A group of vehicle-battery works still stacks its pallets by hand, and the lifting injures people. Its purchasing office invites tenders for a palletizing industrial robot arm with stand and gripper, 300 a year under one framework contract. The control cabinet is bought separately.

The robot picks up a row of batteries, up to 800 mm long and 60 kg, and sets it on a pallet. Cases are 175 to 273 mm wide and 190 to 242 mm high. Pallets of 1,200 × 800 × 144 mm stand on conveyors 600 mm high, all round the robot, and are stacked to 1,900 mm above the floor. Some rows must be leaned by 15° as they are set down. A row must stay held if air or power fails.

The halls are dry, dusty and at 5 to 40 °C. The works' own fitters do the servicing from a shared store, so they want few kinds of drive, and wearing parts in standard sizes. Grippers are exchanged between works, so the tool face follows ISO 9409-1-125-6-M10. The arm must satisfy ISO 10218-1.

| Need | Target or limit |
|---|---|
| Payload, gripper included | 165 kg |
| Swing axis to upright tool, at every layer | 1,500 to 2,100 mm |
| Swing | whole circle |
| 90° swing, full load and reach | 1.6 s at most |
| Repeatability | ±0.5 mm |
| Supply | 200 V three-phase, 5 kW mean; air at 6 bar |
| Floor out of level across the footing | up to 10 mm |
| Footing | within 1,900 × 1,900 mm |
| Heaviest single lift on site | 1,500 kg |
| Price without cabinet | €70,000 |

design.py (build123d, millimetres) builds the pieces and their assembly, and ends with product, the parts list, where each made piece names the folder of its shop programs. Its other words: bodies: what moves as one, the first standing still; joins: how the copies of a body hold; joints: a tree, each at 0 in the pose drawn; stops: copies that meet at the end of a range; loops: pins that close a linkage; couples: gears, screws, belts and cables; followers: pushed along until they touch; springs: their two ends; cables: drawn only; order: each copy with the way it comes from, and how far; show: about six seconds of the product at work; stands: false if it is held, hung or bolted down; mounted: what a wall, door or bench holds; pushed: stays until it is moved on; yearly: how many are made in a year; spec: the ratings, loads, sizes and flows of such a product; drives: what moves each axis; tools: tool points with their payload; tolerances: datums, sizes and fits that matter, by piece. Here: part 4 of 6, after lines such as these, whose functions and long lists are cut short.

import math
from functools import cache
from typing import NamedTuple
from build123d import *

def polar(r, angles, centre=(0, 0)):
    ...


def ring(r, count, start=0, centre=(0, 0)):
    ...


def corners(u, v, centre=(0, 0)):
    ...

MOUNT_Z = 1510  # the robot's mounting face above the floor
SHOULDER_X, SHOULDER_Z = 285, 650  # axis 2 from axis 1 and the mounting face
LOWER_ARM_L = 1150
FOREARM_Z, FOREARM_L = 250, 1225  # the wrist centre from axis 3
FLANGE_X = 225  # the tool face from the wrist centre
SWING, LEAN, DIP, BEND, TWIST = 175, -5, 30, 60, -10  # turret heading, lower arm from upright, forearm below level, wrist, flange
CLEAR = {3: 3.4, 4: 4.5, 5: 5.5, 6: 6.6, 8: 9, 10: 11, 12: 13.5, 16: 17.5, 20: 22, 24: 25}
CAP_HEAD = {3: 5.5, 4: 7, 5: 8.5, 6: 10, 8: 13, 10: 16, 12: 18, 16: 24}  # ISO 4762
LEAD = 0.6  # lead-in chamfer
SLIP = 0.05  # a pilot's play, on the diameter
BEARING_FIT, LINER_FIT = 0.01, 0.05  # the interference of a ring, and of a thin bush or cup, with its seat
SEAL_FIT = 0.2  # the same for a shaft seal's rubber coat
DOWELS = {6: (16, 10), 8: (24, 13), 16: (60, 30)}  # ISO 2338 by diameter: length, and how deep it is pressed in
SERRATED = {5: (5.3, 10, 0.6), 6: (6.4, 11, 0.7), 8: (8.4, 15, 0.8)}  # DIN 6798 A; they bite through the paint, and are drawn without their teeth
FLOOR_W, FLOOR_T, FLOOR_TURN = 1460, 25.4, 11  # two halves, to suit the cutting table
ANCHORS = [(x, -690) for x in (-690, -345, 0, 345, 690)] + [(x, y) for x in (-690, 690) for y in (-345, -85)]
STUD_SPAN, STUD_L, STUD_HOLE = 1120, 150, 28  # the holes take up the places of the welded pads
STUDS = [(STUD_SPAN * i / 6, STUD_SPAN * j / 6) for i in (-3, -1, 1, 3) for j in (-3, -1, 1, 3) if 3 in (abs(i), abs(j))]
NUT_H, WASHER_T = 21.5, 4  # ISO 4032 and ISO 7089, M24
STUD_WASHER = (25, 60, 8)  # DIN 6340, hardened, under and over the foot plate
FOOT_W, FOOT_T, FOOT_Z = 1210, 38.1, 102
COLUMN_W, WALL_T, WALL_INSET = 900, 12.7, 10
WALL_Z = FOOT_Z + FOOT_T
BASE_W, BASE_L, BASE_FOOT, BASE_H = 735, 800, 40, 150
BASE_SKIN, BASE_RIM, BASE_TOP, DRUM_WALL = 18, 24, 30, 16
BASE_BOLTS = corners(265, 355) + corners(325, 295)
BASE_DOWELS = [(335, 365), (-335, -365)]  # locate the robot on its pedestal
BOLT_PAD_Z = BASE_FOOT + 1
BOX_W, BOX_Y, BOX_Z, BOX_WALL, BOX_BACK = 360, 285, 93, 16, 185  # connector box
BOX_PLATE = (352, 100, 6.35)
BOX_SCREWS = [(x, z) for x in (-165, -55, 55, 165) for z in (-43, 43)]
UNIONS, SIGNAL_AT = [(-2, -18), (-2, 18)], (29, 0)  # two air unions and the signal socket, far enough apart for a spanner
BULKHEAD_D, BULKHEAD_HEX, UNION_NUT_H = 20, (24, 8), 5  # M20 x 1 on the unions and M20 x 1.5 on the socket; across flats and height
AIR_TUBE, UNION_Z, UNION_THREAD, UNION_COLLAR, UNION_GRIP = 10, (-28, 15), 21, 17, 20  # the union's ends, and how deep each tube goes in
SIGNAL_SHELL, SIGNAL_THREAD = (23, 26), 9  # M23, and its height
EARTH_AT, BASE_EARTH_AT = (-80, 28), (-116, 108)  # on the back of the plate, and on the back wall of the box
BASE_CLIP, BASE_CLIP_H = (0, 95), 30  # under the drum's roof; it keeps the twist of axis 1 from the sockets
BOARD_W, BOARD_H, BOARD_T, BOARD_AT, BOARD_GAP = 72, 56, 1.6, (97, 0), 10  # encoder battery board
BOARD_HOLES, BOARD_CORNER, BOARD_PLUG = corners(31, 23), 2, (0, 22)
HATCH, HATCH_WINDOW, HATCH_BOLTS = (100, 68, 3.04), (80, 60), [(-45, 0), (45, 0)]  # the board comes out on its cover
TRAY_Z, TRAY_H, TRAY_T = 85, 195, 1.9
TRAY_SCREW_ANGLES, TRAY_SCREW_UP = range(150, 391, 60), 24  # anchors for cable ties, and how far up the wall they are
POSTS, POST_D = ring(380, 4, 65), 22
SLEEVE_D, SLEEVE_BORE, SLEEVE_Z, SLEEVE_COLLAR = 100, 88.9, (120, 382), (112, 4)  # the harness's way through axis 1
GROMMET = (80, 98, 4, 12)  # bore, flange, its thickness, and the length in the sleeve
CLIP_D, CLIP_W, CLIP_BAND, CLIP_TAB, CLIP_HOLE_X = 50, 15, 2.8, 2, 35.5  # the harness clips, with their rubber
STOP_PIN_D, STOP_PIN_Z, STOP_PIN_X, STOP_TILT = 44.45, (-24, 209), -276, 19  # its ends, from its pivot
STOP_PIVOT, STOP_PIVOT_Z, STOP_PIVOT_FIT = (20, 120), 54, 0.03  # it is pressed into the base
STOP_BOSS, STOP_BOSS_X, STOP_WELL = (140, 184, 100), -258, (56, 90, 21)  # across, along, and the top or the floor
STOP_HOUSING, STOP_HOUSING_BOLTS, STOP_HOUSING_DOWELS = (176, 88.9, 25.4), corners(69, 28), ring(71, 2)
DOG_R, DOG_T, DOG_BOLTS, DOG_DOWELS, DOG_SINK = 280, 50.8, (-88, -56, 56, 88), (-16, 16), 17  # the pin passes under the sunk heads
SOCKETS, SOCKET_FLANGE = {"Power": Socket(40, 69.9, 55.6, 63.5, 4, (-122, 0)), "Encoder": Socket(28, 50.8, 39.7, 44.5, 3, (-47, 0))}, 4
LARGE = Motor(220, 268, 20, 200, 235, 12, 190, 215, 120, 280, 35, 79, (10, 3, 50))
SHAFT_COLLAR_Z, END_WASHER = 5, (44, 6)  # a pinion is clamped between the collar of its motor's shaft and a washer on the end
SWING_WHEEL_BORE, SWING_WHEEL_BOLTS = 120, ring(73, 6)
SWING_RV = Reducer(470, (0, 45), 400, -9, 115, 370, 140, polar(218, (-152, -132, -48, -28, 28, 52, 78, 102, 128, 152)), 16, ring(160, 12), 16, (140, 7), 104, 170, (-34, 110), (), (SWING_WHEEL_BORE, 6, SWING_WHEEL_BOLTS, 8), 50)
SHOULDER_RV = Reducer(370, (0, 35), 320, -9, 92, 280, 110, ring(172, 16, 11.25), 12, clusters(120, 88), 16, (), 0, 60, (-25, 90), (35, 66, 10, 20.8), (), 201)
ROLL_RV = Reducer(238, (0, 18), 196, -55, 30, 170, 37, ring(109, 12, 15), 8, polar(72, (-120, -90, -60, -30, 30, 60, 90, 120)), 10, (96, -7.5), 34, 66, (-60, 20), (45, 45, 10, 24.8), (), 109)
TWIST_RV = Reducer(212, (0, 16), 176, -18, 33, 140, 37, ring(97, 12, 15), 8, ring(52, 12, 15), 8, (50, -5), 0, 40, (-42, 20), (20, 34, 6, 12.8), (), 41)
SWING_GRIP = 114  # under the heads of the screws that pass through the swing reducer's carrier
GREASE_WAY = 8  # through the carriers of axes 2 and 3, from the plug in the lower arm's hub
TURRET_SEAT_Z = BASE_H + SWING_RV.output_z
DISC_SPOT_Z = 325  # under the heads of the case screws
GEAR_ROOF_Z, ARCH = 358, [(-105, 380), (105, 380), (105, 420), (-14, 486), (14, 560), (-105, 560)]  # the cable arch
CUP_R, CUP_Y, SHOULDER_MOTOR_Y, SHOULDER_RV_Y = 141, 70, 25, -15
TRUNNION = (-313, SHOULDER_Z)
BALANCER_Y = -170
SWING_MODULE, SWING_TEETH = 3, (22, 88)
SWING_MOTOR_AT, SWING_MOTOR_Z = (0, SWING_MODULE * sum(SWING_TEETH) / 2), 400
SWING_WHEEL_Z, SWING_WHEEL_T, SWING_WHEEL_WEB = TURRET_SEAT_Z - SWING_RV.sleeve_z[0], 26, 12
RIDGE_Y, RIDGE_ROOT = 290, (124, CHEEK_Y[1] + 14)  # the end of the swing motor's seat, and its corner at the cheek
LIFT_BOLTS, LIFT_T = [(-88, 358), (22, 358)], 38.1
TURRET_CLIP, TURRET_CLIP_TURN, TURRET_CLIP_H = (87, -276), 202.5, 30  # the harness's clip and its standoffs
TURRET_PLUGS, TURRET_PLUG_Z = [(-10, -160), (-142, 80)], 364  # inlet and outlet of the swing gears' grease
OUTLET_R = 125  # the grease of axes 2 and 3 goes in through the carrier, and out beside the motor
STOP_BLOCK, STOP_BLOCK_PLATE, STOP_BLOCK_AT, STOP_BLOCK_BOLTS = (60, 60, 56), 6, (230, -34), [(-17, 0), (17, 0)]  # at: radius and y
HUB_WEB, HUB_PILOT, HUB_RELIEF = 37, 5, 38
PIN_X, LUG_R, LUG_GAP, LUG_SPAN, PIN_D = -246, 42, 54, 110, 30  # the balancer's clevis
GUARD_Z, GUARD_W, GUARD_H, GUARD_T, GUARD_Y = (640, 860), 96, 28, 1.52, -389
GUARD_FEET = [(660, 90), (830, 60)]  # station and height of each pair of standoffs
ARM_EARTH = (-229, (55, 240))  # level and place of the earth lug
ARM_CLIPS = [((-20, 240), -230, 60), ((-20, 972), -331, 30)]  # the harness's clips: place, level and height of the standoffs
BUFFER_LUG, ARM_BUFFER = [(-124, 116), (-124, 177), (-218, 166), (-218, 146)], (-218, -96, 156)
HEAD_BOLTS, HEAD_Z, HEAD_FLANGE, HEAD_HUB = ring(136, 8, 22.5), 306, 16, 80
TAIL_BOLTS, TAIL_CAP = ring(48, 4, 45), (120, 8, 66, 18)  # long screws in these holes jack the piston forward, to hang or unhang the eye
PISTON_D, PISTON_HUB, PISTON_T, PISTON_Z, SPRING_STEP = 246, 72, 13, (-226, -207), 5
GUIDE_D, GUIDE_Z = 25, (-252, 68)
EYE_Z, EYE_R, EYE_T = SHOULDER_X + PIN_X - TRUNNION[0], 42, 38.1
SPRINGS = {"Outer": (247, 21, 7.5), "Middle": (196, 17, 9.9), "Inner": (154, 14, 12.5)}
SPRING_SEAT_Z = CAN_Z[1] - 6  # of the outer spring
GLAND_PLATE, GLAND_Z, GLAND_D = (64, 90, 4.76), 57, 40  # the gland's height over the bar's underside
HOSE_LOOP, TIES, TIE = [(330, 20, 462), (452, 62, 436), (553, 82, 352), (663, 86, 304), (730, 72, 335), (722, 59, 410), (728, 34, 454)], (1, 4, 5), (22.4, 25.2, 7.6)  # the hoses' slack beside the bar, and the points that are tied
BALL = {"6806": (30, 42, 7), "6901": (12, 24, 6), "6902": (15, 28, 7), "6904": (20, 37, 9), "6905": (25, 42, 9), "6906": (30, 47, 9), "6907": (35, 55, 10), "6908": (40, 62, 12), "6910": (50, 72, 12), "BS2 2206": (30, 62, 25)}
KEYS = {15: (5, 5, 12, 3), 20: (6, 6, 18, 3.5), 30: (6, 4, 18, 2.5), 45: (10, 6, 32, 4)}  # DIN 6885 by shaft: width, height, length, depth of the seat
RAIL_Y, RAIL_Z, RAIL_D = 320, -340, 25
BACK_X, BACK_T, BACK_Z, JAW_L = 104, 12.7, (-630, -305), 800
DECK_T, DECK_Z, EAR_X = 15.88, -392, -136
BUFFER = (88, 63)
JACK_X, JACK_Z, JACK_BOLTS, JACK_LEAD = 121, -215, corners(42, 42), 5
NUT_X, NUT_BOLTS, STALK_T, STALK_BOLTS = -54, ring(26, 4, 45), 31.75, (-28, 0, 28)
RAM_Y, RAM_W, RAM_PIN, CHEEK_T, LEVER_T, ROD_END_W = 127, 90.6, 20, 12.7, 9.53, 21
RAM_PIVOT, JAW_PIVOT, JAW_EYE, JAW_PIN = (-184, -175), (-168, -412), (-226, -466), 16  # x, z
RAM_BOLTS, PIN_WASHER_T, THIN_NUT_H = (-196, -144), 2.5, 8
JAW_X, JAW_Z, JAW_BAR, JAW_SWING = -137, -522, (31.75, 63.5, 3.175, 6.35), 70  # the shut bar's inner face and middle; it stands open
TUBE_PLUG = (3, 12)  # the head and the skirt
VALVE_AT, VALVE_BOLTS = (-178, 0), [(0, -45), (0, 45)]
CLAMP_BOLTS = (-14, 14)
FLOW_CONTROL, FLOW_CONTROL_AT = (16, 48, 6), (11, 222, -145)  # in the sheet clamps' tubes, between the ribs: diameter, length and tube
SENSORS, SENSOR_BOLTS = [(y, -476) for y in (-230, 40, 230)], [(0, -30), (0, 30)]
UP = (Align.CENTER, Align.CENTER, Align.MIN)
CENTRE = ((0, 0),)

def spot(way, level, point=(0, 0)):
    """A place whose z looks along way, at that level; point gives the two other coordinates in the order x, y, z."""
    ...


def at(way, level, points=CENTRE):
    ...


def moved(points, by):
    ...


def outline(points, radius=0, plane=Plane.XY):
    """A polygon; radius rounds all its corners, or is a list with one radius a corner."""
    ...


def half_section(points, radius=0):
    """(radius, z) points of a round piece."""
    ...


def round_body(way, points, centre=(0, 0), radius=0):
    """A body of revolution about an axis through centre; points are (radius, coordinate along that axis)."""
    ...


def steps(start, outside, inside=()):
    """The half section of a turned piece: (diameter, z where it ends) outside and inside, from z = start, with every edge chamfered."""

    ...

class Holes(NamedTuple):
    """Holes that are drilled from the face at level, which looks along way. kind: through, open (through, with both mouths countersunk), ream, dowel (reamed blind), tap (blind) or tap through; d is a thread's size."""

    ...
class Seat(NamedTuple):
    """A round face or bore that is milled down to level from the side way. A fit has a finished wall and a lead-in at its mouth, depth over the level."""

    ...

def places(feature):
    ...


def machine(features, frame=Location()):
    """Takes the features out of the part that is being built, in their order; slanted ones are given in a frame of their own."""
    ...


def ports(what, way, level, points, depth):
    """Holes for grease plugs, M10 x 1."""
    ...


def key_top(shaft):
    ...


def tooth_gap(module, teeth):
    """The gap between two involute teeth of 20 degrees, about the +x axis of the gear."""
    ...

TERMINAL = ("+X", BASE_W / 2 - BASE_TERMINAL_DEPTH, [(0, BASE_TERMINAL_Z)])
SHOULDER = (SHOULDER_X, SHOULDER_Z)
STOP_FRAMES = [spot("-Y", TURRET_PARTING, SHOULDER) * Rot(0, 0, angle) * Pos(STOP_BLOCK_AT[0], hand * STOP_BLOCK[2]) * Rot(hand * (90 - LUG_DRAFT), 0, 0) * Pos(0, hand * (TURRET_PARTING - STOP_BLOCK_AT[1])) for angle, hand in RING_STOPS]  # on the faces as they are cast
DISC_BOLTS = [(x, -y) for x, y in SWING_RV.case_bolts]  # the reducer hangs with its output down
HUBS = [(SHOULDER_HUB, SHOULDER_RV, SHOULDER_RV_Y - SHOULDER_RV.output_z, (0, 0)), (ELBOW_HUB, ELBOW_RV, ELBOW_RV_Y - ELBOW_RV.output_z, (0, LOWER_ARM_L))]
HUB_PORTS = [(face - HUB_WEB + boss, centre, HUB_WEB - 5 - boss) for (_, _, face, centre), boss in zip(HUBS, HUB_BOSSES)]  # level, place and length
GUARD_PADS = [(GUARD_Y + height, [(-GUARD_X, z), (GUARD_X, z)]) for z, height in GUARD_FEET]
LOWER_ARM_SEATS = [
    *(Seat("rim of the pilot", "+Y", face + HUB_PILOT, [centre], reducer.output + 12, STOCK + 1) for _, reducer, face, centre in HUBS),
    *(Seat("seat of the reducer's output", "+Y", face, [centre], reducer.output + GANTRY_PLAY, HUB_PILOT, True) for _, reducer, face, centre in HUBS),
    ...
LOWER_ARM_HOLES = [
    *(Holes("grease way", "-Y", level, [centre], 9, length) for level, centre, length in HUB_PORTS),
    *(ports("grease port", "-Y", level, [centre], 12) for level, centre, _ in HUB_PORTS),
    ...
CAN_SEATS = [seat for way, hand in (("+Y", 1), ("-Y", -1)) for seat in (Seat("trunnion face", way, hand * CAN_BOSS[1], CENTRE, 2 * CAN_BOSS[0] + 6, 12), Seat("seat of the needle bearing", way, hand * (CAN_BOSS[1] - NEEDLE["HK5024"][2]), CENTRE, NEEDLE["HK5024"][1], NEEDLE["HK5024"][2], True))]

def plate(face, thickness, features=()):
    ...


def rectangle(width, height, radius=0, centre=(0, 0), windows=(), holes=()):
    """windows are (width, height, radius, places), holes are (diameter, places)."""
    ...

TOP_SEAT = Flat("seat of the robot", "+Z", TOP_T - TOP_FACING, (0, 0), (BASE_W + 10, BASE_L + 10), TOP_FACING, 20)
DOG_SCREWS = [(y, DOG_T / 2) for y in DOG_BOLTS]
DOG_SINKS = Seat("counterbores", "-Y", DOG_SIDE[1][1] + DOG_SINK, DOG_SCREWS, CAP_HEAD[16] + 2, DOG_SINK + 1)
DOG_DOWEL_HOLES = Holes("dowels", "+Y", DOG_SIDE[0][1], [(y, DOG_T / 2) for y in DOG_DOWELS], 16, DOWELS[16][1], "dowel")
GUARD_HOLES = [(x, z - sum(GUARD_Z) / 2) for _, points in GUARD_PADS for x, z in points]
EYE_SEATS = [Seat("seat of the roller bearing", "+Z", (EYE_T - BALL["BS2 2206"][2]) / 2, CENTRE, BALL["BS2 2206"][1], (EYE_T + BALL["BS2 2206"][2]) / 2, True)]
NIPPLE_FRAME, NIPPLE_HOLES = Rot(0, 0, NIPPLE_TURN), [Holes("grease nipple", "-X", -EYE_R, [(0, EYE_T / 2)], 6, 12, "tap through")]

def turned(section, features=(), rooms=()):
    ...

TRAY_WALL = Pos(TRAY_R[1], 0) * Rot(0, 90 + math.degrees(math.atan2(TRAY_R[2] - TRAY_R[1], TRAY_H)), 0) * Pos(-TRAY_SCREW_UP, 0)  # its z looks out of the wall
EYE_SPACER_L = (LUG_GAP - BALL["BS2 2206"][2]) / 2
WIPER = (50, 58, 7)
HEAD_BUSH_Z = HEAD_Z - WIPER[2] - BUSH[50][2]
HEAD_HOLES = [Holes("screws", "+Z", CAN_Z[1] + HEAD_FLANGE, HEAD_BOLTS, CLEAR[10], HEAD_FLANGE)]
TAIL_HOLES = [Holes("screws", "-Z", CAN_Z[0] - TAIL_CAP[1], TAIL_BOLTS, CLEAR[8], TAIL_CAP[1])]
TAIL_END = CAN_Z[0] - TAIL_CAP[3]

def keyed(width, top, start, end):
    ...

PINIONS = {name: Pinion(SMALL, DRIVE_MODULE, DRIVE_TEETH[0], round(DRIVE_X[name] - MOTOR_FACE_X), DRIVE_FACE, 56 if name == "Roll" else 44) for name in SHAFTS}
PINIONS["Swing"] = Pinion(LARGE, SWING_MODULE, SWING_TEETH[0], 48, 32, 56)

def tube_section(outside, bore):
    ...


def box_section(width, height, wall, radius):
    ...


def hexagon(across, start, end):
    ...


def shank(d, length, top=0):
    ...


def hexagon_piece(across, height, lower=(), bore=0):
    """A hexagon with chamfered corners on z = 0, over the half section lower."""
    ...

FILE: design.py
def make_grease_nipple():
    """DIN 71412 A, M6"""
    with BuildPart() as nipple:
        add(hexagon_piece(7, 3, [*shank(6, 5.5), (0, 0)]))
        revolve(half_section([(0, 3), (3, 3), (2.2, 5.5), (3.25, 7.5), (3.25, 8.5), (2, 10.5), (0, 10.5)]), Axis.Z)
    return nipple.part


def make_thin_nut():
    """ISO 4035, M16 x 1.5"""
    return hexagon_piece(24, THIN_NUT_H, bore=16)


def make_lock_nut():
    """ISO 7040, M12"""
    with BuildPart() as nut:
        add(hexagon_piece(18, 10.8, bore=12))
        add(round_body("Z", [(6, 10), (8.45, 10), (8.45, 10.8), (7.2, 14.4), (6, 14.4)]))
    return nut.part


def make_washer(bore, outside, thickness):
    """ISO 7089"""
    return plate(tube_section(outside, bore), thickness)


def make_thrust_ring(bore, outside, thickness):
    """A needle thrust cage with its washers and shim."""
    return plate(tube_section(outside - 0.3, bore + 0.1), thickness)


def make_stud():
    return turned(half_section([*shank(24, STUD_L), (0, 0)]))


def make_anchor():
    """A wedge anchor with its washer and nut; z = 0 is the top of the plate."""
    # It goes 85 into the concrete, and is drawn only above the floor
    with BuildPart() as anchor:
        with Locations((0, 0, 3)):
            add(hexagon_piece(24, 14.8))
        revolve(half_section([*shank(16, FLOOR_T), (15, 0), (15, 3), (8, 3), (8, 27), (7, 28), (0, 28)]), Axis.Z)
    return anchor.part


def make_standoff(d, across, height, stud):
    with BuildPart() as standoff:
        add(hexagon(across, 0, height))
        revolve(half_section([*shank(d, stud), (0, 0)]), Axis.Z)
        machine([Holes("screw", "+Z", height, CENTRE, d, min(2.2 * d, height - 3))])
    return standoff.part


def make_dowel(d, length):
    """ISO 2338"""
    return turned(steps(0, [(d, length)]))


@cache
def make_key(shaft):
    """DIN 6885 A: it stands on y = 0, and is even about z = 0."""
    width, height, length, _ = KEYS[shaft]
    with BuildPart() as key:
        with BuildSketch(Plane((0, 0, 0), (0, 0, 1), (0, 1, 0))):
            SlotOverall(length, width)
        extrude(amount=height)
    return key.part


def raceway(name, play):
    """The line between a bearing's two rings, with the balls as a ridge of the inner one."""
    bore, outside, width = BALL[name]
    land, ridge = bore + 0.36 * (outside - bore), bore + 0.64 * (outside - bore)
    return [(land + play, 0.3 * width - play / 2), (ridge + play, 0.7 * width + play / 2), (land + play, width)]


@cache
def make_inner_ring(name):
    bore, _, width = BALL[name]
    return turned(steps(0, raceway(name, 0), [(bore - BEARING_FIT, width)]))


@cache
def make_outer_ring(name):
    bore, outside, width = BALL[name]
    (land, a), middle, _ = raceway(name, 0.06)
    land = bore + 0.6 * (outside - bore)
    return turned(steps(0, [(outside + BEARING_FIT, width)], [(land, a), middle, (land, width)]))


@cache
def make_liner(bore, outside, length):
    """A drawn-cup needle bearing, or a wrapped bush."""
    return turned(half_section([(bore / 2 + 0.02, 0), (outside / 2 - 0.4, 0), ((outside + LINER_FIT) / 2, 0.6), ((outside + LINER_FIT) / 2, length - 0.6), (outside / 2 - 0.4, length), (bore / 2 + 0.02, length)]))


def make_shaft_seal(shaft, seat, width):
    """DIN 3760 A; its open side, which faces the grease, lies on z = 0."""
    bore, outside, wall = shaft / 2, (seat + SEAL_FIT) / 2, 0.15 * (seat - shaft)
    lip = [(bore + wall / 3, width), (bore, width / 4), (bore + wall / 1.5, 1), (bore + wall, width - wall)]
    return turned(half_section([(outside, 1), (outside, width - 1), (outside - wall / 3, width), *lip, (outside - wall, width - wall), (outside - wall, 0), (outside - 0.5, 0)]))


def make_rod_wiper():
    bore, outside, width = WIPER
    return turned(half_section([(bore / 2 + 1, 0), ((outside + LINER_FIT) / 2, 0), ((outside + LINER_FIT) / 2, width), (bore / 2 + 1.5, width), (bore / 2, width + 3), (bore / 2, width + 2), (bore / 2 + 1, width - 1)]))


RAIL_L, GUIDE_L = BACK_X - EAR_X, GUIDE_Z[1] - GUIDE_Z[0]


def rod_taps(length, both):
    return [Holes("end", way, level, CENTRE, 10, 22, "tap") for way, level in (("-Z", 0), ("+Z", length))[: 1 + both]]


def make_guide_rod(length, both):
    """Hardened and ground shafting, 25 h6, tapped M10."""
    return turned(steps(0, [(GUIDE_D, length)]), rod_taps(length, both))


def make_mitre(gear):
    """The teeth are those of a spur gear on the back cone, drawn toward the apex."""
    m, pitch = gear.module, gear.module * gear.teeth / 2
    cone, lean = pitch * math.sqrt(2), m / math.sqrt(2)
    toe = 1 - gear.face / cone
    crest = (pitch + lean, pitch - lean)
    heel, bore = pitch + 2 * m, (gear.bore + SLIP) / 2
    section = [(bore + LEAD, gear.front), (2 * pitch * toe - gear.front, gear.front), (crest[0] * toe, crest[1] * toe), crest, (2 * pitch - heel, heel), (gear.hub / 2, heel), (gear.hub / 2, gear.back - 1), (bore + 4, gear.back - 1), (bore + 4, gear.back), (bore + LEAD, gear.back), (bore, gear.back - LEAD), (bore, gear.front + LEAD)]
    gap = Plane((0, 0, 2 * pitch), (1, 0, -1), (1, 0, 1)) * tooth_gap(m, gear.teeth * math.sqrt(2)).face()
    flute = Solid.make_loft([gap.outer_wire().scale(k, about=(0, 0, 0)) for k in (toe - 0.03, 1.03)], ruled=True)
    with BuildPart() as mitre:
        revolve(half_section(section), Axis.Z)
        with PolarLocations(0, gear.teeth, 180 / gear.teeth):
            add(flute, mode=Mode.SUBTRACT)
        add(keyed(KEYS[gear.bore][0], key_top(gear.bore), 0, gear.back), mode=Mode.SUBTRACT)
    return mitre.part


# A servo motor is a stator in its housing, a brake, an encoder and a rotor
def brake_z(motor):
    return -0.72 * motor.body_l


def rotor_rows(motor, play):
    """(diameter, z where it ends), from the encoder's disc to the shaft's collar."""
    return [(0.7 * motor.cap + play, -motor.body_l - 14 + play / 2), (0.5 * motor.shaft + play, brake_z(motor) - 26 - play / 2), (0.62 * motor.body + play, brake_z(motor) - 18 + play / 2), (motor.shaft + play, brake_z(motor) + 8 - play / 2), (0.52 * motor.body + play, -motor.flange_t - 14 + play / 2), (motor.shaft + 8 + play, SHAFT_COLLAR_Z)]


def rotor_room(motor):
    return turned(steps(-motor.body_l - 17.05, rotor_rows(motor, 0.1)))


def motor_shell(motor, start, end, less=0):
    with BuildPart() as shell:
        with BuildSketch(Plane.XY.offset(start)):
            Rectangle(motor.body - less, motor.body - less)
            Circle(motor.bolt_circle / 2 - CAP_HEAD[motor.bolt] / 2 - 2 - less / 2, mode=Mode.INTERSECT)
        extrude(amount=end - start)
        chamfer(shell.edges().group_by(Axis.Z)[0], 2)
    return shell.part


def plug(mouth, size, root):
    """An angled plug on a motor's +x side, with its coupling ring."""
    with BuildPart() as piece:
        with Locations((root + 4, 0, mouth[2])):
            Box(12, 1.15 * size, 1.15 * size)
        add(round_body("X", [(0, root), (0.4 * size, root), (0.4 * size, mouth[0] - 22), (size / 2, mouth[0] - 22), (size / 2, mouth[0] - 8), (0.36 * size, mouth[0] - 6), (0.36 * size, mouth[0]), (0, mouth[0])], (0, mouth[2])))
    return piece.part


@cache
def make_stator(motor):
    with BuildPart() as stator:
        with BuildSketch():
            Rectangle(motor.flange, motor.flange)
            Circle(motor.corner / 2, mode=Mode.INTERSECT)
        extrude(amount=-motor.flange_t)
        revolve(steps(-1, [(motor.pilot - SLIP, 4)]), Axis.Z)
        add(motor_shell(motor, brake_z(motor), -motor.flange_t))
        machine([Holes("screws", "+Z", 0, motor.bolts, CLEAR[motor.bolt], motor.flange_t)])
        add(rotor_room(motor), mode=Mode.SUBTRACT)
    return stator.part


@cache
def make_brake(motor):
    with BuildPart() as brake:
        add(motor_shell(motor, -motor.body_l, brake_z(motor), 6))
        add(plug(motor.plugs[0], 0.2 * motor.body, motor.body / 2 - 6))
        add(rotor_room(motor), mode=Mode.SUBTRACT)
    return brake.part


@cache
def make_encoder(motor):
    with BuildPart() as encoder:
        revolve(half_section([(0, -motor.length), (motor.cap / 2 - 2, -motor.length), (motor.cap / 2, -motor.body_l), (0, -motor.body_l)], [0, 6, 0, 0]), Axis.Z)
        add(plug(motor.plugs[1], 24, motor.cap / 2 - 6))
        add(rotor_room(motor), mode=Mode.SUBTRACT)
    return encoder.part


def rotor_holes(motor):
    return [Holes("end screw", "+Z", motor.shaft_l, CENTRE, 10, 26, "tap")]


@cache
def make_rotor(motor):
    width, height, length = motor.key
    with BuildPart() as rotor:
        revolve(steps(-motor.body_l - 17, [*rotor_rows(motor, 0), (motor.shaft, motor.shaft_l)]), Axis.Z)
        machine(rotor_holes(motor))
        with BuildSketch(Plane((0, motor.shaft / 2 - 2, motor.shaft_l - 4 - length / 2), (0, 0, 1), (0, 1, 0))):
            SlotOverall(length, width)
        extrude(amount=height + 2)
    return rotor.part


# A reducer is a case with its ring of pins, a carrier with the discs and crankshafts, and an input
def journal(d, start, end, middle, play, rib=8):
    return [(d + play, middle - 5 - play / 2), (d + rib + play, middle + 5 + play / 2), (d + play, end)]


def case_ports(reducer):
    """The roll and twist reducers are sealed at both ends, and have a grease inlet and outlet in their flange."""
    r = reducer.flange / 2
    return [ports("grease", way, hand * r, [(0, sum(reducer.flange_z) / 2)], 12) for way, hand in (("+X", 1), ("-X", -1)) if reducer in (ROLL_RV, TWIST_RV)]


def case_holes(reducer):
    thick = reducer.flange_z[1] - reducer.flange_z[0]
    if reducer is SWING_RV:
        return [Holes("case", "-Z", 0, reducer.case_bolts, reducer.case_bolt, thick, "tap through")]
    return [Holes("case", "+Z", reducer.flange_z[1], reducer.case_bolts, CLEAR[reducer.case_bolt], thick), *case_ports(reducer)]


def carrier_holes(reducer):
    if reducer is SWING_RV:
        return [Holes("output", "+Z", reducer.output_z, reducer.output_bolts, CLEAR[16], reducer.output_z - reducer.back), Seat("heads", "-Z", reducer.output_z - SWING_GRIP, reducer.output_bolts, 26, 40)]
    return [Holes("output", "+Z", reducer.output_z, reducer.output_bolts, reducer.output_bolt, 1.5 * reducer.output_bolt + 3, "tap")]


def input_holes(reducer):
    return [Holes("wheel", "-Z", reducer.sleeve_z[0], reducer.spigot[2], reducer.spigot[3], 2 * reducer.spigot[3], "tap")] if reducer.spigot else []


def make_case(reducer):
    outside = [(reducer.body - SLIP, reducer.flange_z[0]), (reducer.flange, reducer.flange_z[1]), (reducer.body - SLIP, reducer.front)]
    return turned(steps(reducer.back, outside, journal(reducer.output - SLIP, reducer.back, reducer.front, (reducer.back + reducer.front) / 2, 0.1, 14)), case_holes(reducer))


def make_carrier(reducer):
    outside = journal(reducer.output - SLIP, reducer.back, reducer.output_z, (reducer.back + reducer.front) / 2, 0, 14)
    inside = [*journal(reducer.sleeve, reducer.back, reducer.sleeve_z[1] + 1, reducer.sleeve_z[1] - 12, 0.1), (reducer.way if reducer.pilot else GREASE_WAY, reducer.output_z)]
    if reducer.pilot:
        d, end = reducer.pilot[0], reducer.output_z + reducer.pilot[1]
        inside[-1] = (reducer.way, end)
        outside, inside = (outside + [(d - SLIP, end)], inside) if reducer.pilot[1] > 0 else (outside, inside + [(d, reducer.output_z)])
    return turned(steps(reducer.back + 1, outside, inside), carrier_holes(reducer))


def make_input(reducer):
    start, end = reducer.sleeve_z
    outside, inside = journal(reducer.sleeve, start, end, end - 12, 0), [(reducer.way, end)]
    if reducer.spigot:
        return turned(steps(start - reducer.spigot[1], [(reducer.spigot[0] - SLIP, start), *outside], inside), input_holes(reducer))
    bore, depth, width, top = reducer.socket
    return turned(steps(start, outside, [(bore + 0.03, start + depth), *inside]), rooms=[keyed(width, top, start, start + depth)])


def make_grease_plug():
    """DIN 908, M10 x 1"""
    return turned(steps(-8, [(10, 0), (14, 3)]), rooms=[hexagon(5, -2, 3)])


def make_port_cap():
    return turned(steps(-11, [(16, 0), (28, 16)]), rooms=[hexagon(8, 8, 16)])


def make_stop_block():
    """Polyurethane, bonded to the steel plate that the screws bear on."""
    height = STOP_BLOCK[2]
    return plate(rectangle(*STOP_BLOCK[:2], 3), height, [Holes("screws", "+Z", height, STOP_BLOCK_BOLTS, CLEAR[6], height), Seat("heads", "+Z", STOP_BLOCK_PLATE, STOP_BLOCK_BOLTS, CAP_HEAD[6] + 1, height)])


def make_arm_buffer():
    return turned(half_section([*shank(6, 10), (10, 0), (9, 18), (0, 18)], [0, 0, 0, 0, 0, 5, 0]))


def make_socket(size):
    half = size.pitch / 2
    with BuildPart() as socket:
        extrude(rectangle(size.flange, size.flange, 5, holes=[(CLEAR[size.screw], corners(half, half))]), amount=SOCKET_FLANGE)
        revolve(steps(-18, [(size.d - 1, 1), (size.d, 22)]), Axis.Z)
        machine([Seat("contacts", "+Z", 8, CENTRE, size.d - 5, 14)])
        with Locations((0, size.d / 2 - 3, 8)):
            Box(3, 3, 13, align=UP)  # key
    return socket.part


LUG_T, LUG_BARREL = 1, (5.6, 7.5, 13.7)  # diameter, start and end


def make_earth_lug():
    """A crimp ring terminal, M5; its wire leaves along +x."""
    d, start, end = LUG_BARREL
    with BuildPart() as lug:
        with BuildSketch():
            Circle(4.75)
            Rectangle(start + 0.6, 0.85 * d, align=(Align.MIN, Align.CENTER))
            Circle(2.65, mode=Mode.SUBTRACT)
        extrude(amount=LUG_T)
        add(round_body("X", [(d / 2 - LUG_T, start), (d / 2, start), (d / 2, end), (d / 2 - LUG_T, end)], (0, d / 2 + 0.1)))
    return lug.part


def make_grommet():
    """Its flange lies on the sleeve's end, which is z = 0."""
    bore, flange, thick, length = GROMMET
    grip = SLEEVE_BORE / 2 + 0.3
    return turned(half_section([(bore / 2, -length), (grip, -length), (grip, 0), (flange / 2, 0), (flange / 2, thick), (bore / 2, thick)], [2, 1, 0, 0, 2, thick]))


CLIP_AXIS, CLIP_HOLES = (0, 0, CLIP_D / 2 + CLIP_BAND + 0.2), ring(CLIP_HOLE_X, 2)


def make_harness_clip():
    """Its two lugs lie on z = 0, and the harness runs along y."""
    with BuildPart() as clip:
        extrude(rectangle(2 * CLIP_HOLE_X + 16, CLIP_W - 2, 4, holes=[(CLEAR[6], CLIP_HOLES)]), amount=CLIP_TAB)
        inside, outside = CLIP_D / 2, CLIP_D / 2 + CLIP_BAND
        add(round_body("Y", [(inside, -CLIP_W / 2), (outside, -CLIP_W / 2), (outside, CLIP_W / 2), (inside, CLIP_W / 2)], CLIP_AXIS[::2], 0.8))
    return clip.part


def make_cable_tie():
    bore, outside, width = TIE
    with BuildPart() as tie:
        extrude(tube_section(outside, bore), amount=width / 2, both=True)
        with Locations((outside / 2 + 2, 0, 0)):
            Box(6, 9, width + 3)  # lock
    return tie.part


def make_flow_control():
    """It hangs in its tube, which is drawn right through it."""
    body, length, tube = FLOW_CONTROL
    return turned(steps(-length / 2, [(body - 4, 5 - length / 2), (body, length / 2 - 5), (body - 4, length / 2)], [(tube, length / 2)]))


def make_air_union():
    """A push-in bulkhead union, with a release collar at each end."""
    inner, outer = UNION_Z
    with BuildPart() as union:
        add(hexagon_piece(*BULKHEAD_HEX, bore=AIR_TUBE + 2))
        revolve(steps(inner, [(UNION_COLLAR, -UNION_THREAD), (BULKHEAD_D, 1), (UNION_COLLAR, outer)], [(AIR_TUBE, inner + UNION_GRIP), (AIR_TUBE - 2, outer - UNION_GRIP), (AIR_TUBE, outer)]), Axis.Z)
    return union.part


def make_union_nut():
    return hexagon_piece(BULKHEAD_HEX[0], UNION_NUT_H, bore=BULKHEAD_D)


def make_signal_socket():
    shell, height = SIGNAL_SHELL
    with BuildPart() as socket:
        add(hexagon_piece(*BULKHEAD_HEX, [*shank(BULKHEAD_D, SIGNAL_THREAD), (0, 0)]))
        revolve(steps(1, [SIGNAL_SHELL]), Axis.Z)
        machine([Seat("contacts", "+Z", height - 12, CENTRE, shell - 3, 12)])
        with Locations((0, shell / 2 - 2, height - 12)):
            Box(2, 2, 11, align=UP)  # key
    return socket.part


GLAND_L = 42


def make_gland():
    """Holds a corrugated conduit; M40 x 1.5."""
    return turned(steps(-22, [(GLAND_D, 0), (58, 12), (54, GLAND_L)], [(33, 12), (46, GLAND_L)]))


def make_gland_nut():
    return hexagon_piece(50, 7, bore=GLAND_D)


def make_tube_plug(width, height, wall, radius):
    """Its head lies on the tube's end, which is z = 0."""
    head, skirt = TUBE_PLUG
    with BuildPart() as piece:
        extrude(rectangle(width, height, radius), amount=head)
        extrude(box_section(width - 2 * wall + LINER_FIT, height - 2 * wall + LINER_FIT, 2, 4), amount=-skirt)
        chamfer(piece.faces().sort_by(Axis.Z)[0].outer_wire().edges(), 1)
    return piece.part


def make_rail_buffer():
    grip = RAIL_D / 2 - 0.3
    return turned(half_section([(grip, 0), (BUFFER[0] / 2, 0), (BUFFER[0] / 2, BUFFER[1]), (grip, BUFFER[1])], [0, 5, 5, 0]))


# The air cylinders: z runs along the rod from the trunnions
OPEN_EYE = polar(math.dist(JAW_PIVOT, JAW_EYE), [math.degrees(math.atan2(JAW_EYE[1] - JAW_PIVOT[1], JAW_EYE[0] - JAW_PIVOT[0])) - JAW_SWING], JAW_PIVOT)[0]
RAM_REACH, ROD_END_L, RAM_STROKE, RAM_Z = math.dist(RAM_PIVOT, OPEN_EYE), 64, 100, (-128, 93)
RAM_BORE, RAM_SIDE, RAM_CAP = 63, 75, 40.5
RAM_PORTS = [(RAM_SIDE / 2, 0, z) for z in (RAM_Z[0] + 18, RAM_Z[1] - 18)]
PISTON_AT, ROD_SHOULDER, ROD_STUD = RAM_Z[0] + 56, RAM_REACH - ROD_END_L - THIN_NUT_H, 32


def make_ram_barrel():
    """ISO 15552, with a centre trunnion."""
    pin, reach = RAM_PIN / 2 - 0.02, RAM_W / 2 + 20
    with BuildPart() as barrel:
        with BuildSketch(Plane.XY.offset(RAM_Z[0])):
            RectangleRounded(RAM_SIDE - 4, RAM_SIDE - 4, 18)
        extrude(amount=RAM_Z[1] - RAM_Z[0])
        for z in (RAM_Z[0], RAM_Z[1] - RAM_CAP):
            with BuildSketch(Plane.XY.offset(z)):
                RectangleRounded(RAM_SIDE, RAM_SIDE, 6)
            extrude(amount=RAM_CAP)
        Box(90, RAM_W - 0.6, 35)
        add(round_body("Y", [(0, -reach), (pin, -reach), (pin, reach), (0, reach)]))
        revolve(steps(RAM_Z[1] - 2, [(45, RAM_Z[1] + 27)]), Axis.Z)
        revolve(steps(PISTON_AT - 6, [(RAM_BORE + 0.1, PISTON_AT + RAM_STROKE + 16), (20.06, RAM_Z[1] + 29)]), Axis.Z, mode=Mode.SUBTRACT)
    return barrel.part


def make_ram_rod():
    return turned(steps(PISTON_AT, [(RAM_BORE, PISTON_AT + 22), (20, ROD_SHOULDER), (16, ROD_SHOULDER + ROD_STUD)]))


def make_rod_end():
    """ISO 12240-4 K, M16 x 1.5: the ball's centre is the origin, and its pin lies along y."""
    with BuildPart() as end:
        add(round_body("Y", [(0, -7.5), (21, -7.5), (21, 7.5), (0, 7.5)], radius=[0, 3, 3, 0]))
        add(round_body("Y", [(0, -ROD_END_W / 2), (10, -ROD_END_W / 2), (13, -7), (13, 7), (10, ROD_END_W / 2), (0, ROD_END_W / 2)]))
        revolve(half_section([(0, -ROD_END_L), (13.5, -ROD_END_L), (13.5, 8 - ROD_END_L), (10.3, 11 - ROD_END_L), (10.3, -28), (7, -17), (0, -17)]), Axis.Z)
        machine([Holes("pin", "+Y", ROD_END_W / 2, CENTRE, JAW_PIN + 0.02, ROD_END_W), Holes("rod", "-Z", -ROD_END_L, CENTRE, 16, 30)])
    return end.part


# The screw jack: z runs from its mounting face along the spindle, and y up
JACK_CASE, JACK_CASE_AT = (150, 168, 104), (-15, 14)
JACK_SIDE, JACK_FEET = JACK_CASE_AT[0] - JACK_CASE[0] / 2, corners(56, 38, (JACK_CASE_AT[1], -JACK_CASE[2] / 2))  # the spare feet, on the side away from the motor
JACK_TAPS = [Holes("hanger", "+Z", 0, JACK_BOLTS, 8, 21, "tap"), Holes("breather", "-Y", JACK_CASE_AT[1] - JACK_CASE[1] / 2, [(-55, -66)], 16, 14, "tap")]
JACK_NUT_Z = JACK_X - NUT_X
JACK_MOTOR = (52, -62, 235)  # height, depth and end


def make_jack_housing():
    with BuildPart() as jack:
        with BuildSketch():
            with Locations(JACK_CASE_AT):
                RectangleRounded(*JACK_CASE[:2], 6)
        extrude(amount=-JACK_CASE[2])
        with BuildSketch(Plane.XY.offset(-JACK_CASE[2])):
            with GridLocations(14, 0, 5, 1):
                with Locations(JACK_CASE_AT):
                    Rectangle(4, 110)
        extrude(amount=-8)  # cooling ribs
        with BuildSketch(Plane.YZ.offset(JACK_SIDE)):
            with Locations(*JACK_FEET):
                RectangleRounded(42, 22, 3)
            with Locations((JACK_FEET[-1][0], -JACK_CASE[2] / 2)):
                with GridLocations(0, 10, 1, 5):
                    Rectangle(42, 4)
        extrude(amount=-5)
        machine([Holes("spare feet", "-X", JACK_SIDE - 5, JACK_FEET, 9, 14)])
        revolve(steps(-1, [(68, 8)]), Axis.Z)
        revolve(steps(-72.05, [(20.1, -58.05), (90.1, -33.95), (20.1, 9)]), Axis.Z, mode=Mode.SUBTRACT)
        machine(JACK_TAPS)
    return jack.part


def make_jack_motor():
    height, depth, end = JACK_MOTOR
    with BuildPart() as drive:
        add(round_body("X", [(0, 60), (52, 60), (52, 74), (47, 74), (47, end), (0, end)], (height, depth), [0, 0, 0, 0, 8, 0]))
    return drive.part


def make_jack_spindle():
    return turned(steps(-72, [(20, -58), (90, -34), (20, JACK_NUT_Z + 36)]))


NUT_TAPS = [Holes("stalk", "+Z", 0, NUT_BOLTS, 6, 12, "tap through")]

def make_jack_nut():
    return turned(steps(-12, [(66, 0), (36, 30)], [(20.1, 30)]), NUT_TAPS)


VALVE_TAPS = [Holes("spine", "+Z", 0, VALVE_BOLTS, 6, 12, "tap")]


def make_valve_terminal():
    """A manifold that hangs under z = 0, with four valves."""
    with BuildPart() as terminal:
        extrude(rectangle(66, 124, 3), amount=-34)
        with BuildSketch(Plane.XY.offset(-34)):
            with GridLocations(0, 22, 1, 4):
                RectangleRounded(62, 19, 2)
        extrude(amount=-52)
        machine(VALVE_TAPS)
    return terminal.part


SENSOR_T = 24


def make_part_sensor():
    """It looks to -z; its plug stands on +x."""
    with BuildPart() as sensor:
        extrude(rectangle(30, 76, 4, holes=[(CLEAR[5], SENSOR_BOLTS)]), amount=6)
        extrude(rectangle(30, 46, 4), amount=SENSOR_T + 10)
        add(round_body("X", [(0, 12), (7, 12), (7, 36), (0, 36)], (0, SENSOR_T)))
    return sensor.part


CLAMP_T = 22


def make_sheet_clamp():
    """A small air clamp for the sheets between layers: its back lies on z = 0, and y is up."""
    with BuildPart() as clamp:
        extrude(rectangle(30, 86, 3, (0, 20)), amount=CLAMP_T)
        extrude(outline([(60, 4), (60, 26), (84, 34), (118, 32), (100, 16), (88, -14), (76, -14)], 2, Plane.YZ), amount=7, both=True)
        machine([Holes("screws", "+Z", CLAMP_T, [(0, v) for v in CLAMP_BOLTS], CLEAR[5], CLAMP_T)])
    return clamp.part


# ================================================================ where everything lies
BASE = Pos(0, 0, MOUNT_Z)
TURRET = BASE * Rot(0, 0, SWING)
LOWER_ARM = TURRET * Pos(SHOULDER_X, 0, SHOULDER_Z) * Rot(0, LEAN, 0)
ELBOW = LOWER_ARM * Pos(0, 0, LOWER_ARM_L) * Rot(0, DIP - LEAN, 0)
TUBE = ELBOW * Pos(0, 0, FOREARM_Z)
WRIST = TUBE * Pos(FOREARM_L, 0, 0)
TILT = WRIST * Rot(0, BEND, 0)
FLANGE = TILT * Rot(TWIST, 0, 0) * spot("+X", FLANGE_X)
GRIPPER = FLANGE * Plane((0, 0, 0), (0, -1, 0), (0, 0, -1)).location
FLIP = Rot(0, 180, 0)


def point(place, x=0, y=0, z=0):
    return (place * Pos(x, y, z)).position


def way(place, x=0, y=0, z=1):
    return point(place, x, y, z) - place.position


def toward(frame, start, end):
    """A place at start whose z looks to end; both are (x, y, z) with the same y, and its own y stays that of the frame."""
    return frame * Pos(*start) * Rot(0, math.degrees(math.atan2(end[0] - start[0], end[2] - start[2])), 0)


def contact(gear, other):
    """The angle on a gear at which the other one meets it, and the way that its teeth run there."""
    seen = (gear.inverse() * other * Pos(0, 0, 1)).position
    return math.degrees(math.atan2(seen.Y, seen.X)), way(gear, -seen.Y, seen.X, 0)


def sense(gear, other):
    return math.copysign(1, contact(gear, other)[1].dot(contact(other, gear)[1]))


def meshed(gear, count, other, other_count):
    """The other gear's place, turned so that a gap faces the first one's tooth."""
    angle = contact(other, gear)[0] + (180 - sense(gear, other) * contact(gear, other)[0] * count) / other_count
    return other * Rot(0, 0, angle % (360 / other_count))


PLACES, BODY, PIECES, JOINS = {}, {}, {}, []


def put(piece, body, *places):
    """Sets copies of a piece on a body, and gives their names."""
    first = len(PLACES.setdefault(piece, []))
    PLACES[piece] += places
    names = [f"{piece}-{first + k + 1}" for k in range(len(places))]
    BODY.update(dict.fromkeys(names, body))
    return names


def place_of(name):
    piece, number = name.rsplit("-", 1)
    return PLACES[piece][int(number) - 1]


def on(frame, way, level, points=CENTRE):
    return [frame * place for place in at(way, level, points)]


def join(kind, firsts, seconds):
    """Each of the first with its own of the second, or with the only one."""
    JOINS.extend([a, b, kind] for a, b in zip(firsts, seconds * len(firsts) if len(seconds) == 1 else seconds))


def step(names, direction=None, travel=60):
    """A step of the assembly; without a direction, the first copy's own z."""
    direction = way(place_of(names[0])) if direction is None else Vector(direction)
    return [{"put": names, "from": list(direction), "travel": travel}]


def each(names, travel=60, **local):
    return [s for name in names for s in step([name], way(place_of(name), **local), travel)]


def along(names, *moves):
    return [{"put": names, "path": [list(move) for move in moves]}]


def group(name, steps, direction, travel):
    """What is built on the bench, and then goes in as one."""
    return [{"group": name, "steps": steps}, *step(["@" + name], direction, travel)]


def first(names):
    return [{"put": names}]


def screws(d, length, body, places, clear=0):
    name = f"Screw M{d}x{length}"
    PIECES[name] = {"bought": f"ISO4762 M{d}x{length}", "finish": "zinc steel"}
    return step(put(name, body, *places), travel=length + clear + 3)


def waist_screws(d, length, body, places):
    """Screws in the waist of the forearm, which come in from the side."""
    names = screws(d, length, body, places)[0]["put"]
    out = [(TUBE.inverse() * place).position for place in places]
    return [s for name, p in zip(names, out) for s in along([name], way(place_of(name), z=length + 7), way(TUBE, 0, p.Y, p.Z))]


def bearing(name, housing, shaft, place, floats=False):
    """A ball or roller bearing, pressed onto the shaft and, unless it floats, into the housing."""
    rings = put(f"Outer ring {name}", BODY[housing[0]], place) + put(f"Inner ring {name}", BODY[shaft[0]], place)
    join("press", rings[floats:], (housing + shaft)[floats:])
    return rings


def liner(name, housing, *places):
    names = put(name, BODY[housing[0]], *places)
    join("press", names, housing)
    return names


def bonded(name, holder, place):
    """A slip fit that is set with retaining compound."""
    names = put(name, BODY[holder[0]], place)
    join("glue", names, holder)
    return names


def key(shaft, size, z):
    place = place_of(shaft[0]) * Pos(0, size / 2 - KEYS[size][3], z)
    return liner(f"Key {KEYS[size][0]}x{KEYS[size][1]}", shaft, place)


def dowels(d, holder, faces):
    """The step that presses dowels into a joint face."""
    length, depth = DOWELS[d]
    return step(liner(f"Dowel {d}x{length}", holder, *(face * Pos(0, 0, -depth) for face in faces)), travel=depth + 5)


def plugs(body, faces, travel=15):
    return each(put("Grease plug", body, *faces), travel)


def bonding(d, length, faces, lug=0, body="pedestal"):
    """Screws that earth what they clamp, on serrated washers; lug is the thickness of a terminal over the washer."""
    fitting = step(put(f"Serrated washer M{d}", body, *faces), travel=25)
    seats = [face * Pos(0, 0, SERRATED[d][2]) for face in faces]
    if lug:
        fitting += step(put("Earth lug", body, *seats), travel=25)
    return fitting + screws(d, length, body, [seat * Pos(0, 0, lug) for seat in seats])


def clip(body, foot, height):
    """A harness clip on two standoffs: the steps that fit it, and the place of its loop."""
    seat = foot * Pos(0, 0, height)
    fitting = step(put(f"Standoff M6x{height}", body, *on(foot, "+Z", 0, CLIP_HOLES)), travel=25) + step(put("Harness clip", body, seat), travel=10) + screws(6, 12, body, on(seat, "+Z", CLIP_TAB, CLIP_HOLES))
    return fitting, seat * Pos(*CLIP_AXIS)


def end_plugs(name, bar):
    return each(liner(name, bar, *(place_of(bar[0]) * end for end in (Pos(0, 0, JAW_L), FLIP))), 20)


def motor(size, body, rotor_body, place, rotor=None):
    """Stator, brake, encoder and rotor."""
    return [*(put(f"{size} motor {part}", body, place)[0] for part in ("stator", "brake", "encoder")), *put(f"{size} motor rotor", rotor_body, rotor or place)]


def reducer(name, bodies, place, turned_input=None):
    """Case, carrier and input."""
    return [put(f"{name} reducer {part}", body, p)[0] for part, body, p in zip(("case", "carrier", "input"), bodies, (place, place, turned_input or place))]


def pinion(name, body, rotor):
    """A pinion, and the steps that clamp it on its motor."""
    gear, seat = put(f"{name} pinion", body, rotor), rotor * Pos(0, 0, PINIONS[name].seat)
    return gear, step(gear, travel=PINIONS[name].seat) + step(put("End washer", body, seat), travel=25) + screws(10, 30, body, [seat * Pos(0, 0, END_WASHER[1])])


UP_Z = (0, 0, 1)

# ---------------------------------------------------------------- pedestal
FLOOR_HALVES = [Rot(0, 0, FLOOR_TURN + half) for half in (0, 180)]
floor = put("Floor plate", "pedestal", *FLOOR_HALVES)
pads = put("Floor pad", "pedestal", *at("+Z", FLOOR_T, STUDS))
anchors = put("Anchor", "pedestal", *(p for half in FLOOR_HALVES for p in on(half, "+Z", FLOOR_T, ANCHORS)))
studs = put("Levelling stud", "pedestal", *at("+Z", FLOOR_T + STUD_L, STUDS))
lower_nuts = put("Nut M24", "pedestal", *at("+Z", FOOT_Z - STUD_WASHER[2] - NUT_H, STUDS))
lower_washers, upper_washers = (put("Stud washer", "pedestal", *at("+Z", z, STUDS)) for z in (FOOT_Z - STUD_WASHER[2], WALL_Z))
upper_nuts = put("Nut M24", "pedestal", *at("+Z", WALL_Z + STUD_WASHER[2], STUDS))
foot = put("Foot plate", "pedestal", Pos(0, 0, FOOT_Z))
side_walls = put("Side wall", "pedestal", *(Rot(0, 0, a) * spot("+X", COLUMN_W / 2 - WALL_T, (0, WALL_Z)) for a in (0, 180)))
front_walls = put("Front wall", "pedestal", *(Rot(0, 0, a) * spot("-Y", WALL_INSET + WALL_T - COLUMN_W / 2, (0, WALL_Z)) for a in (0, 180)))
top = put("Top plate", "pedestal", Pos(0, 0, MOUNT_Z - TOP_SEAT.level))
join("weld", floor[:1], floor[1:])  # MAG, as are all welds in steel
join("weld", pads, [floor[(FLOOR_HALVES[0].inverse() * place_of(pad)).position.Y > 0] for pad in pads])
join("weld", studs, pads)
for plates in (foot, top):
    join("weld", side_walls + front_walls, plates)
for wall in side_walls:
    join("weld", front_walls, [wall])
column = first(foot) + step(side_walls, UP_Z) + each(front_walls) + step(top)
pedestal_steps = first(floor[:1]) + step(floor[1:]) + step(pads) + step(anchors, travel=40) + step(studs) + step(lower_nuts, travel=110) + step(lower_washers, travel=90)
pedestal_steps += group("column", column, UP_Z, 100) + step(upper_washers) + step(upper_nuts)

# ---------------------------------------------------------------- base and axis 1
base = put("Base", "pedestal", BASE)
base_washers = put("Washer M20", "pedestal", *on(BASE, "+Z", BOLT_PAD_Z, BASE_BOLTS))
base_bolts = put("Base bolt", "pedestal", *on(BASE, "+Z", BOLT_PAD_Z + 3, BASE_BOLTS))
sleeve = bonded("Cable sleeve", base, BASE)
grommets = liner("Sleeve grommet", sleeve, BASE * spot("-Z", SLEEVE_Z[0]), BASE * spot("+Z", SLEEVE_Z[1]))
PANEL = BASE * spot("+Y", BOX_Y, (0, BOX_Z))
HATCH_PLACE = PANEL * Pos(*BOARD_AT, BOX_PLATE[2])
BOARD = HATCH_PLACE * Pos(0, 0, -BOARD_GAP) * FLIP
panel = first(put("Connector plate", "pedestal", PANEL))
for name, size in SOCKETS.items():
    panel += step(put(f"{name} socket", "pedestal", PANEL * Pos(*size.at, BOX_PLATE[2]))) + screws(size.screw, 10, "pedestal", on(PANEL, "+Z", BOX_PLATE[2] + SOCKET_FLANGE, size.screws))
unions = put("Air union", "pedestal", *on(PANEL, "+Z", BOX_PLATE[2], UNIONS)) + put("Signal socket", "pedestal", PANEL * Pos(*SIGNAL_AT, BOX_PLATE[2]))
panel += step(unions) + step(put("Union nut", "pedestal", *on(PANEL, "-Z", 0, UNIONS)), travel=35) + bonding(5, 8, [PANEL * spot("-Z", 0, EARTH_AT)], LUG_T)
hatch = first(put("Battery cover", "pedestal", HATCH_PLACE)) + step(put("Standoff M3", "pedestal", *on(BOARD, "+Z", -BOARD_GAP, BOARD_HOLES)))
hatch += step(put("Battery board", "pedestal", BOARD)) + screws(3, 6, "pedestal", on(BOARD, "+Z", BOARD_T, BOARD_HOLES))
base_clip, BASE_LOOP = clip("pedestal", BASE * spot("-Z", BASE_H - BASE_TOP, BASE_CLIP), BASE_CLIP_H)
base_steps = dowels(16, top, on(BASE, "+Z", 0, BASE_DOWELS)) + group("base", first(base) + base_clip, UP_Z, 60) + step(base_washers) + step(base_bolts, travel=75)
base_steps += group("cable sleeve", first(sleeve) + each(grommets, 20), UP_Z, 45)
base_steps += bonding(5, 10, [BASE * spot("+Y", BOX_BACK, BASE_EARTH_AT) * Rot(0, 0, 90)], LUG_T) + bonding(8, 16, on(BASE, *TERMINAL))
base_steps += group("connector panel", panel, way(PANEL), 40) + screws(5, 16, "pedestal", on(PANEL, "+Z", BOX_PLATE[2], BOX_SCREWS))
STOP_SEAT, STOP_HINGE = BASE * Pos(STOP_PIN_X, 0, STOP_BOSS[2]) * Rot(0, 0, 90), BASE * Pos(STOP_PIN_X, 0, STOP_PIVOT_Z)
stop_pin, stop_housing = put("Stop pin", "stop pin", STOP_HINGE * Rot(-STOP_TILT, 0, 0)), put("Stop housing", "pedestal", STOP_SEAT)
base_steps += dowels(16, base, on(STOP_SEAT, "+Z", 0, STOP_HOUSING_DOWELS)) + step(stop_housing) + screws(16, 60, "pedestal", on(STOP_SEAT, "+Z", STOP_HOUSING[2], STOP_HOUSING_BOLTS))
base_steps += step(stop_pin, travel=120) + step(liner("Stop pivot", base, BASE * spot("-X", STOP_BOSS_X - STOP_BOSS[0] / 2 + STOP_PIVOT[1], (0, STOP_PIVOT_Z))), travel=125)
TRAY = BASE * Pos(0, 0, TRAY_Z)
tray = first(put("Cable tray", "pedestal", TRAY))
for angle in TRAY_SCREW_ANGLES:
    wall = TRAY * Rot(0, 0, angle) * TRAY_WALL
    tray += screws(6, 12, "pedestal", [wall]) + step(put("Nut M6", "pedestal", wall * spot("-Z", -TRAY_T - 0.03)), travel=15)
base_steps += step(put("Tray post", "pedestal", *on(BASE, "+Z", BASE_FOOT, POSTS))) + group("tray", tray, UP_Z, 320) + bonding(8, 16, on(TRAY, "+Z", TRAY_T, POSTS))
base_steps += group("battery cover", hatch, way(PANEL), 45) + screws(4, 8, "pedestal", on(HATCH_PLACE, "+Z", HATCH[2], HATCH_BOLTS))

SWING_UNIT = TURRET * spot("-Z", TURRET_SEAT_Z)
SWING_GEAR = TURRET * Pos(0, 0, SWING_WHEEL_Z)
SWING_MOTOR = TURRET * spot("-Z", SWING_MOTOR_Z, SWING_MOTOR_AT)
SWING_DRIVER = meshed(SWING_GEAR, SWING_TEETH[1], SWING_MOTOR, SWING_TEETH[0])
swing_unit = put("Swing reducer case", "turret", SWING_UNIT) + put("Swing reducer carrier", "pedestal", BASE * spot("-Z", TURRET_SEAT_Z)) + put("Swing reducer input", "swing input", SWING_UNIT)
swing_wheel = put("Swing wheel", "swing input", SWING_GEAR)
turret = put("Turret", "turret", TURRET)
seal = liner("Sleeve seal", turret, TURRET * Pos(0, 0, GEAR_ROOF_Z - 1))
swing_motor = motor("Large", "turret", "swing rotor", SWING_MOTOR, SWING_DRIVER)
swing_pinion, fit_pinion = pinion("Swing", "swing rotor", SWING_DRIVER)
DOG = TURRET * spot("+X", -DOG_R - DOG_T / 2)
stop_dog = put("Stop dog", "turret", DOG)
swing_steps = step(swing_unit, UP_Z, 260) + screws(16, 140, "pedestal", on(BASE, "+Z", BASE_H + SWING_GRIP, SWING_RV.output_bolts), 40)
swing_steps += step(swing_wheel, travel=70) + screws(8, 25, "swing input", on(SWING_GEAR, "+Z", SWING_WHEEL_WEB, SWING_WHEEL_BOLTS), 14)
bench = first(stop_dog) + dowels(16, stop_dog, [DOG * place for place in places(DOG_DOWEL_HOLES)])
bench = first(turret) + step(seal, (0, 0, -1), 100) + group("stop dog", bench, (0, 0, -1), 50) + screws(16, 40, "turret", on(DOG, "-Y", DOG_SINKS.level, DOG_SCREWS))
swing_steps += group("turret", bench, UP_Z, 120) + screws(16, 70, "turret", on(TURRET, "+Z", DISC_SPOT_Z, DISC_BOLTS), 10)
swing_steps += group("swing motor", first(swing_motor) + fit_pinion, UP_Z, 115) + screws(12, 40, "turret", on(SWING_MOTOR, "-Z", -LARGE.flange_t, LARGE.bolts))
turret_clip, TURRET_LOOP = clip("turret", TURRET * Pos(*TURRET_CLIP, DISC_SPOT_Z) * Rot(0, 0, TURRET_CLIP_TURN), TURRET_CLIP_H)
swing_steps += turret_clip + plugs("turret", on(TURRET, "+Z", TURRET_PLUG_Z, TURRET_PLUGS), 25)
LIFT = TURRET * spot("-Y", RIDGE_Y + LIFT_T)
swing_steps += step(put("Lifting block", "turret", LIFT), -way(LIFT)) + screws(12, 55, "turret", on(LIFT, "-Z", 0, LIFT_BOLTS))

# ---------------------------------------------------------------- axis 2 and the balancer
LEFT = way(TURRET, 0, 1, 0)
SHOULDER_UNIT = TURRET * spot("-Y", SHOULDER_RV_Y, SHOULDER)
SHOULDER_MOTOR = TURRET * spot("-Y", SHOULDER_MOTOR_Y, SHOULDER) * Rot(0, 0, -90)
shoulder_unit = put("Shoulder reducer case", "turret", SHOULDER_UNIT) + put("Shoulder reducer carrier", "lower arm", LOWER_ARM * spot("-Y", SHOULDER_RV_Y)) + put("Shoulder reducer input", "shoulder rotor", SHOULDER_UNIT * Rot(0, 0, -90))
shoulder_motor = motor("Large", "turret", "shoulder rotor", SHOULDER_MOTOR)
lower_arm = put("Lower arm", "lower arm", LOWER_ARM)
hub_screws = [screws(16, 60, "lower arm", on(LOWER_ARM, "-Y", face - HUB_WEB, moved(unit.output_bolts, centre)), 75) for _, unit, face, centre in HUBS]
GUARD = LOWER_ARM * spot("+Y", GUARD_Y - GUARD_T, (0, sum(GUARD_Z) / 2)) * Rot(0, 0, 180)
shoulder_steps = step(shoulder_unit, -LEFT) + screws(12, 55, "turret", on(SHOULDER_UNIT, "+Z", SHOULDER_RV.flange_z[1], SHOULDER_RV.case_bolts), 45)
for frame in STOP_FRAMES:
    shoulder_steps += step(put("Stop block", "turret", TURRET * frame), travel=20) + screws(6, 20, "turret", on(TURRET * frame, "+Z", STOP_BLOCK_PLATE, STOP_BLOCK_BOLTS), STOP_BLOCK[2])
shoulder_steps += step(lower_arm, -LEFT, 90) + hub_screws[0] + step(shoulder_motor, LEFT, 130) + screws(12, 40, "turret", on(SHOULDER_MOTOR, "-Z", -LARGE.flange_t, LARGE.bolts))
shoulder_steps += plugs("turret", on(TURRET, "+Y", SHOULDER_MOTOR_Y, polar(OUTLET_R, [90], SHOULDER)), 60) + plugs("lower arm", [LOWER_ARM * spot("-Y", level, centre) for level, centre, _ in HUB_PORTS], 100)
shoulder_steps += step(put("Arm buffer", "lower arm", LOWER_ARM * spot("-X", ARM_BUFFER[0], ARM_BUFFER[1:])), travel=15)
arm_clips, ARM_LOOPS = zip(*(clip("lower arm", LOWER_ARM * spot("-Y", level, centre), height) for centre, level, height in ARM_CLIPS))
shoulder_steps += sum(arm_clips, [])
for (level, points), (_, height) in zip(GUARD_PADS, GUARD_FEET):
    shoulder_steps += step(put(f"Standoff M6x{height}", "lower arm", *on(LOWER_ARM, "-Y", level, points)), travel=25)
guard = put("Hose guard", "lower arm", GUARD)
trims = [bonded("Edge trim", guard, GUARD * Rot(0, 0, turn) * Pos(0, (GUARD_Z[1] - GUARD_Z[0]) / 2))[0] for turn in (0, 180)]
shoulder_steps += group("hose guard", first(guard) + each(trims, 15, y=1, z=0), -LEFT, 60) + bonding(6, 12, on(GUARD, "-Z", 0, GUARD_HOLES), body="lower arm")
shoulder_steps += bonding(5, 10, [LOWER_ARM * spot("-Y", *ARM_EARTH)], LUG_T, "lower arm")

PIN = LOWER_ARM * spot("+Y", BALANCER_Y - LUG_SPAN / 2, (PIN_X, 0))
PIN_AT = (TURRET.inverse() * LOWER_ARM * Pos(PIN_X, BALANCER_Y, 0)).position
CAN = toward(TURRET, (TRUNNION[0], BALANCER_Y, TRUNNION[1]), tuple(PIN_AT))
DRAWN_OUT = math.dist(TRUNNION, (PIN_AT.X, PIN_AT.Z)) - EYE_Z
ROD = CAN * Pos(0, 0, DRAWN_OUT)
SPRING_L = SPRING_SEAT_Z - PISTON_Z[1] - DRAWN_OUT
EYE = ROD * Plane((0, -EYE_T / 2, EYE_Z), (0, 0, 1), (0, 1, 0)).location
can, head, tail = (put(name, "balancer", CAN) for name in ("Balancer can", "Balancer head", "Tail cap"))
rod, piston = (put(name, "balancer rod", ROD) for name in ("Balancer rod", "Piston"))
eye = put("Rod eye", "balancer rod", EYE)
springs = [put(f"{name} spring", "balancer", ROD * Pos(0, 0, PISTON_Z[1] + k * SPRING_STEP))[0] for k, name in enumerate(SPRINGS)]
pin = put("Balancer pin", "lower arm", PIN)
eye_bearing = put("Outer ring BS2 2206", "balancer rod", EYE * Pos(0, 0, EYE_SEATS[0].level)) + put("Inner ring BS2 2206", "lower arm", EYE * Pos(0, 0, EYE_SEATS[0].level))
join("press", eye_bearing[:1], eye)
AHEAD = way(CAN)
cartridge = first(rod) + step(eye, AHEAD) + step(eye_bearing, travel=40) + step(put("Grease nipple", "balancer rod", EYE * NIPPLE_FRAME * places(NIPPLE_HOLES[0])[0]), travel=12)
cartridge += each(put("Eye spacer", "lower arm", PIN * Pos(0, 0, (LUG_SPAN + LUG_GAP) / 2 - EYE_SPACER_L), PIN * Pos(0, 0, (LUG_SPAN - LUG_GAP) / 2 + EYE_SPACER_L) * FLIP), 20)
bench = first(head) + step(liner("Bush 50", head, CAN * Pos(0, 0, HEAD_BUSH_Z))) + step(liner("Rod wiper", head, CAN * Pos(0, 0, HEAD_Z - WIPER[2])), travel=15)
cartridge += group("balancer head", bench, -AHEAD, 500) + step(springs, -AHEAD, 460)
cartridge += group("piston", first(piston) + step(liner("Bush 25", piston, ROD * Pos(0, 0, PISTON_Z[0])), -AHEAD), -AHEAD, 70)
guide = first(tail) + step(put("Balancer guide", "balancer", CAN * Pos(0, 0, GUIDE_Z[0]))) + screws(10, 30, "balancer", on(CAN, "-Z", TAIL_END))
balancer = first(can) + each(liner("Needle bearing HK5024", can, *(CAN * place for seat in CAN_SEATS if seat.fit for place in places(seat))), 35)
balancer += group("spring cartridge", cartridge, AHEAD, 505) + screws(10, 35, "balancer", on(CAN, "+Z", HEAD_HOLES[0].level, HEAD_BOLTS))
balancer += group("balancer guide", guide, -AHEAD, 330) + screws(8, 25, "balancer", on(CAN, "-Z", TAIL_HOLES[0].level, TAIL_BOLTS))
balancer_steps = group("balancer", balancer, -AHEAD, 520)
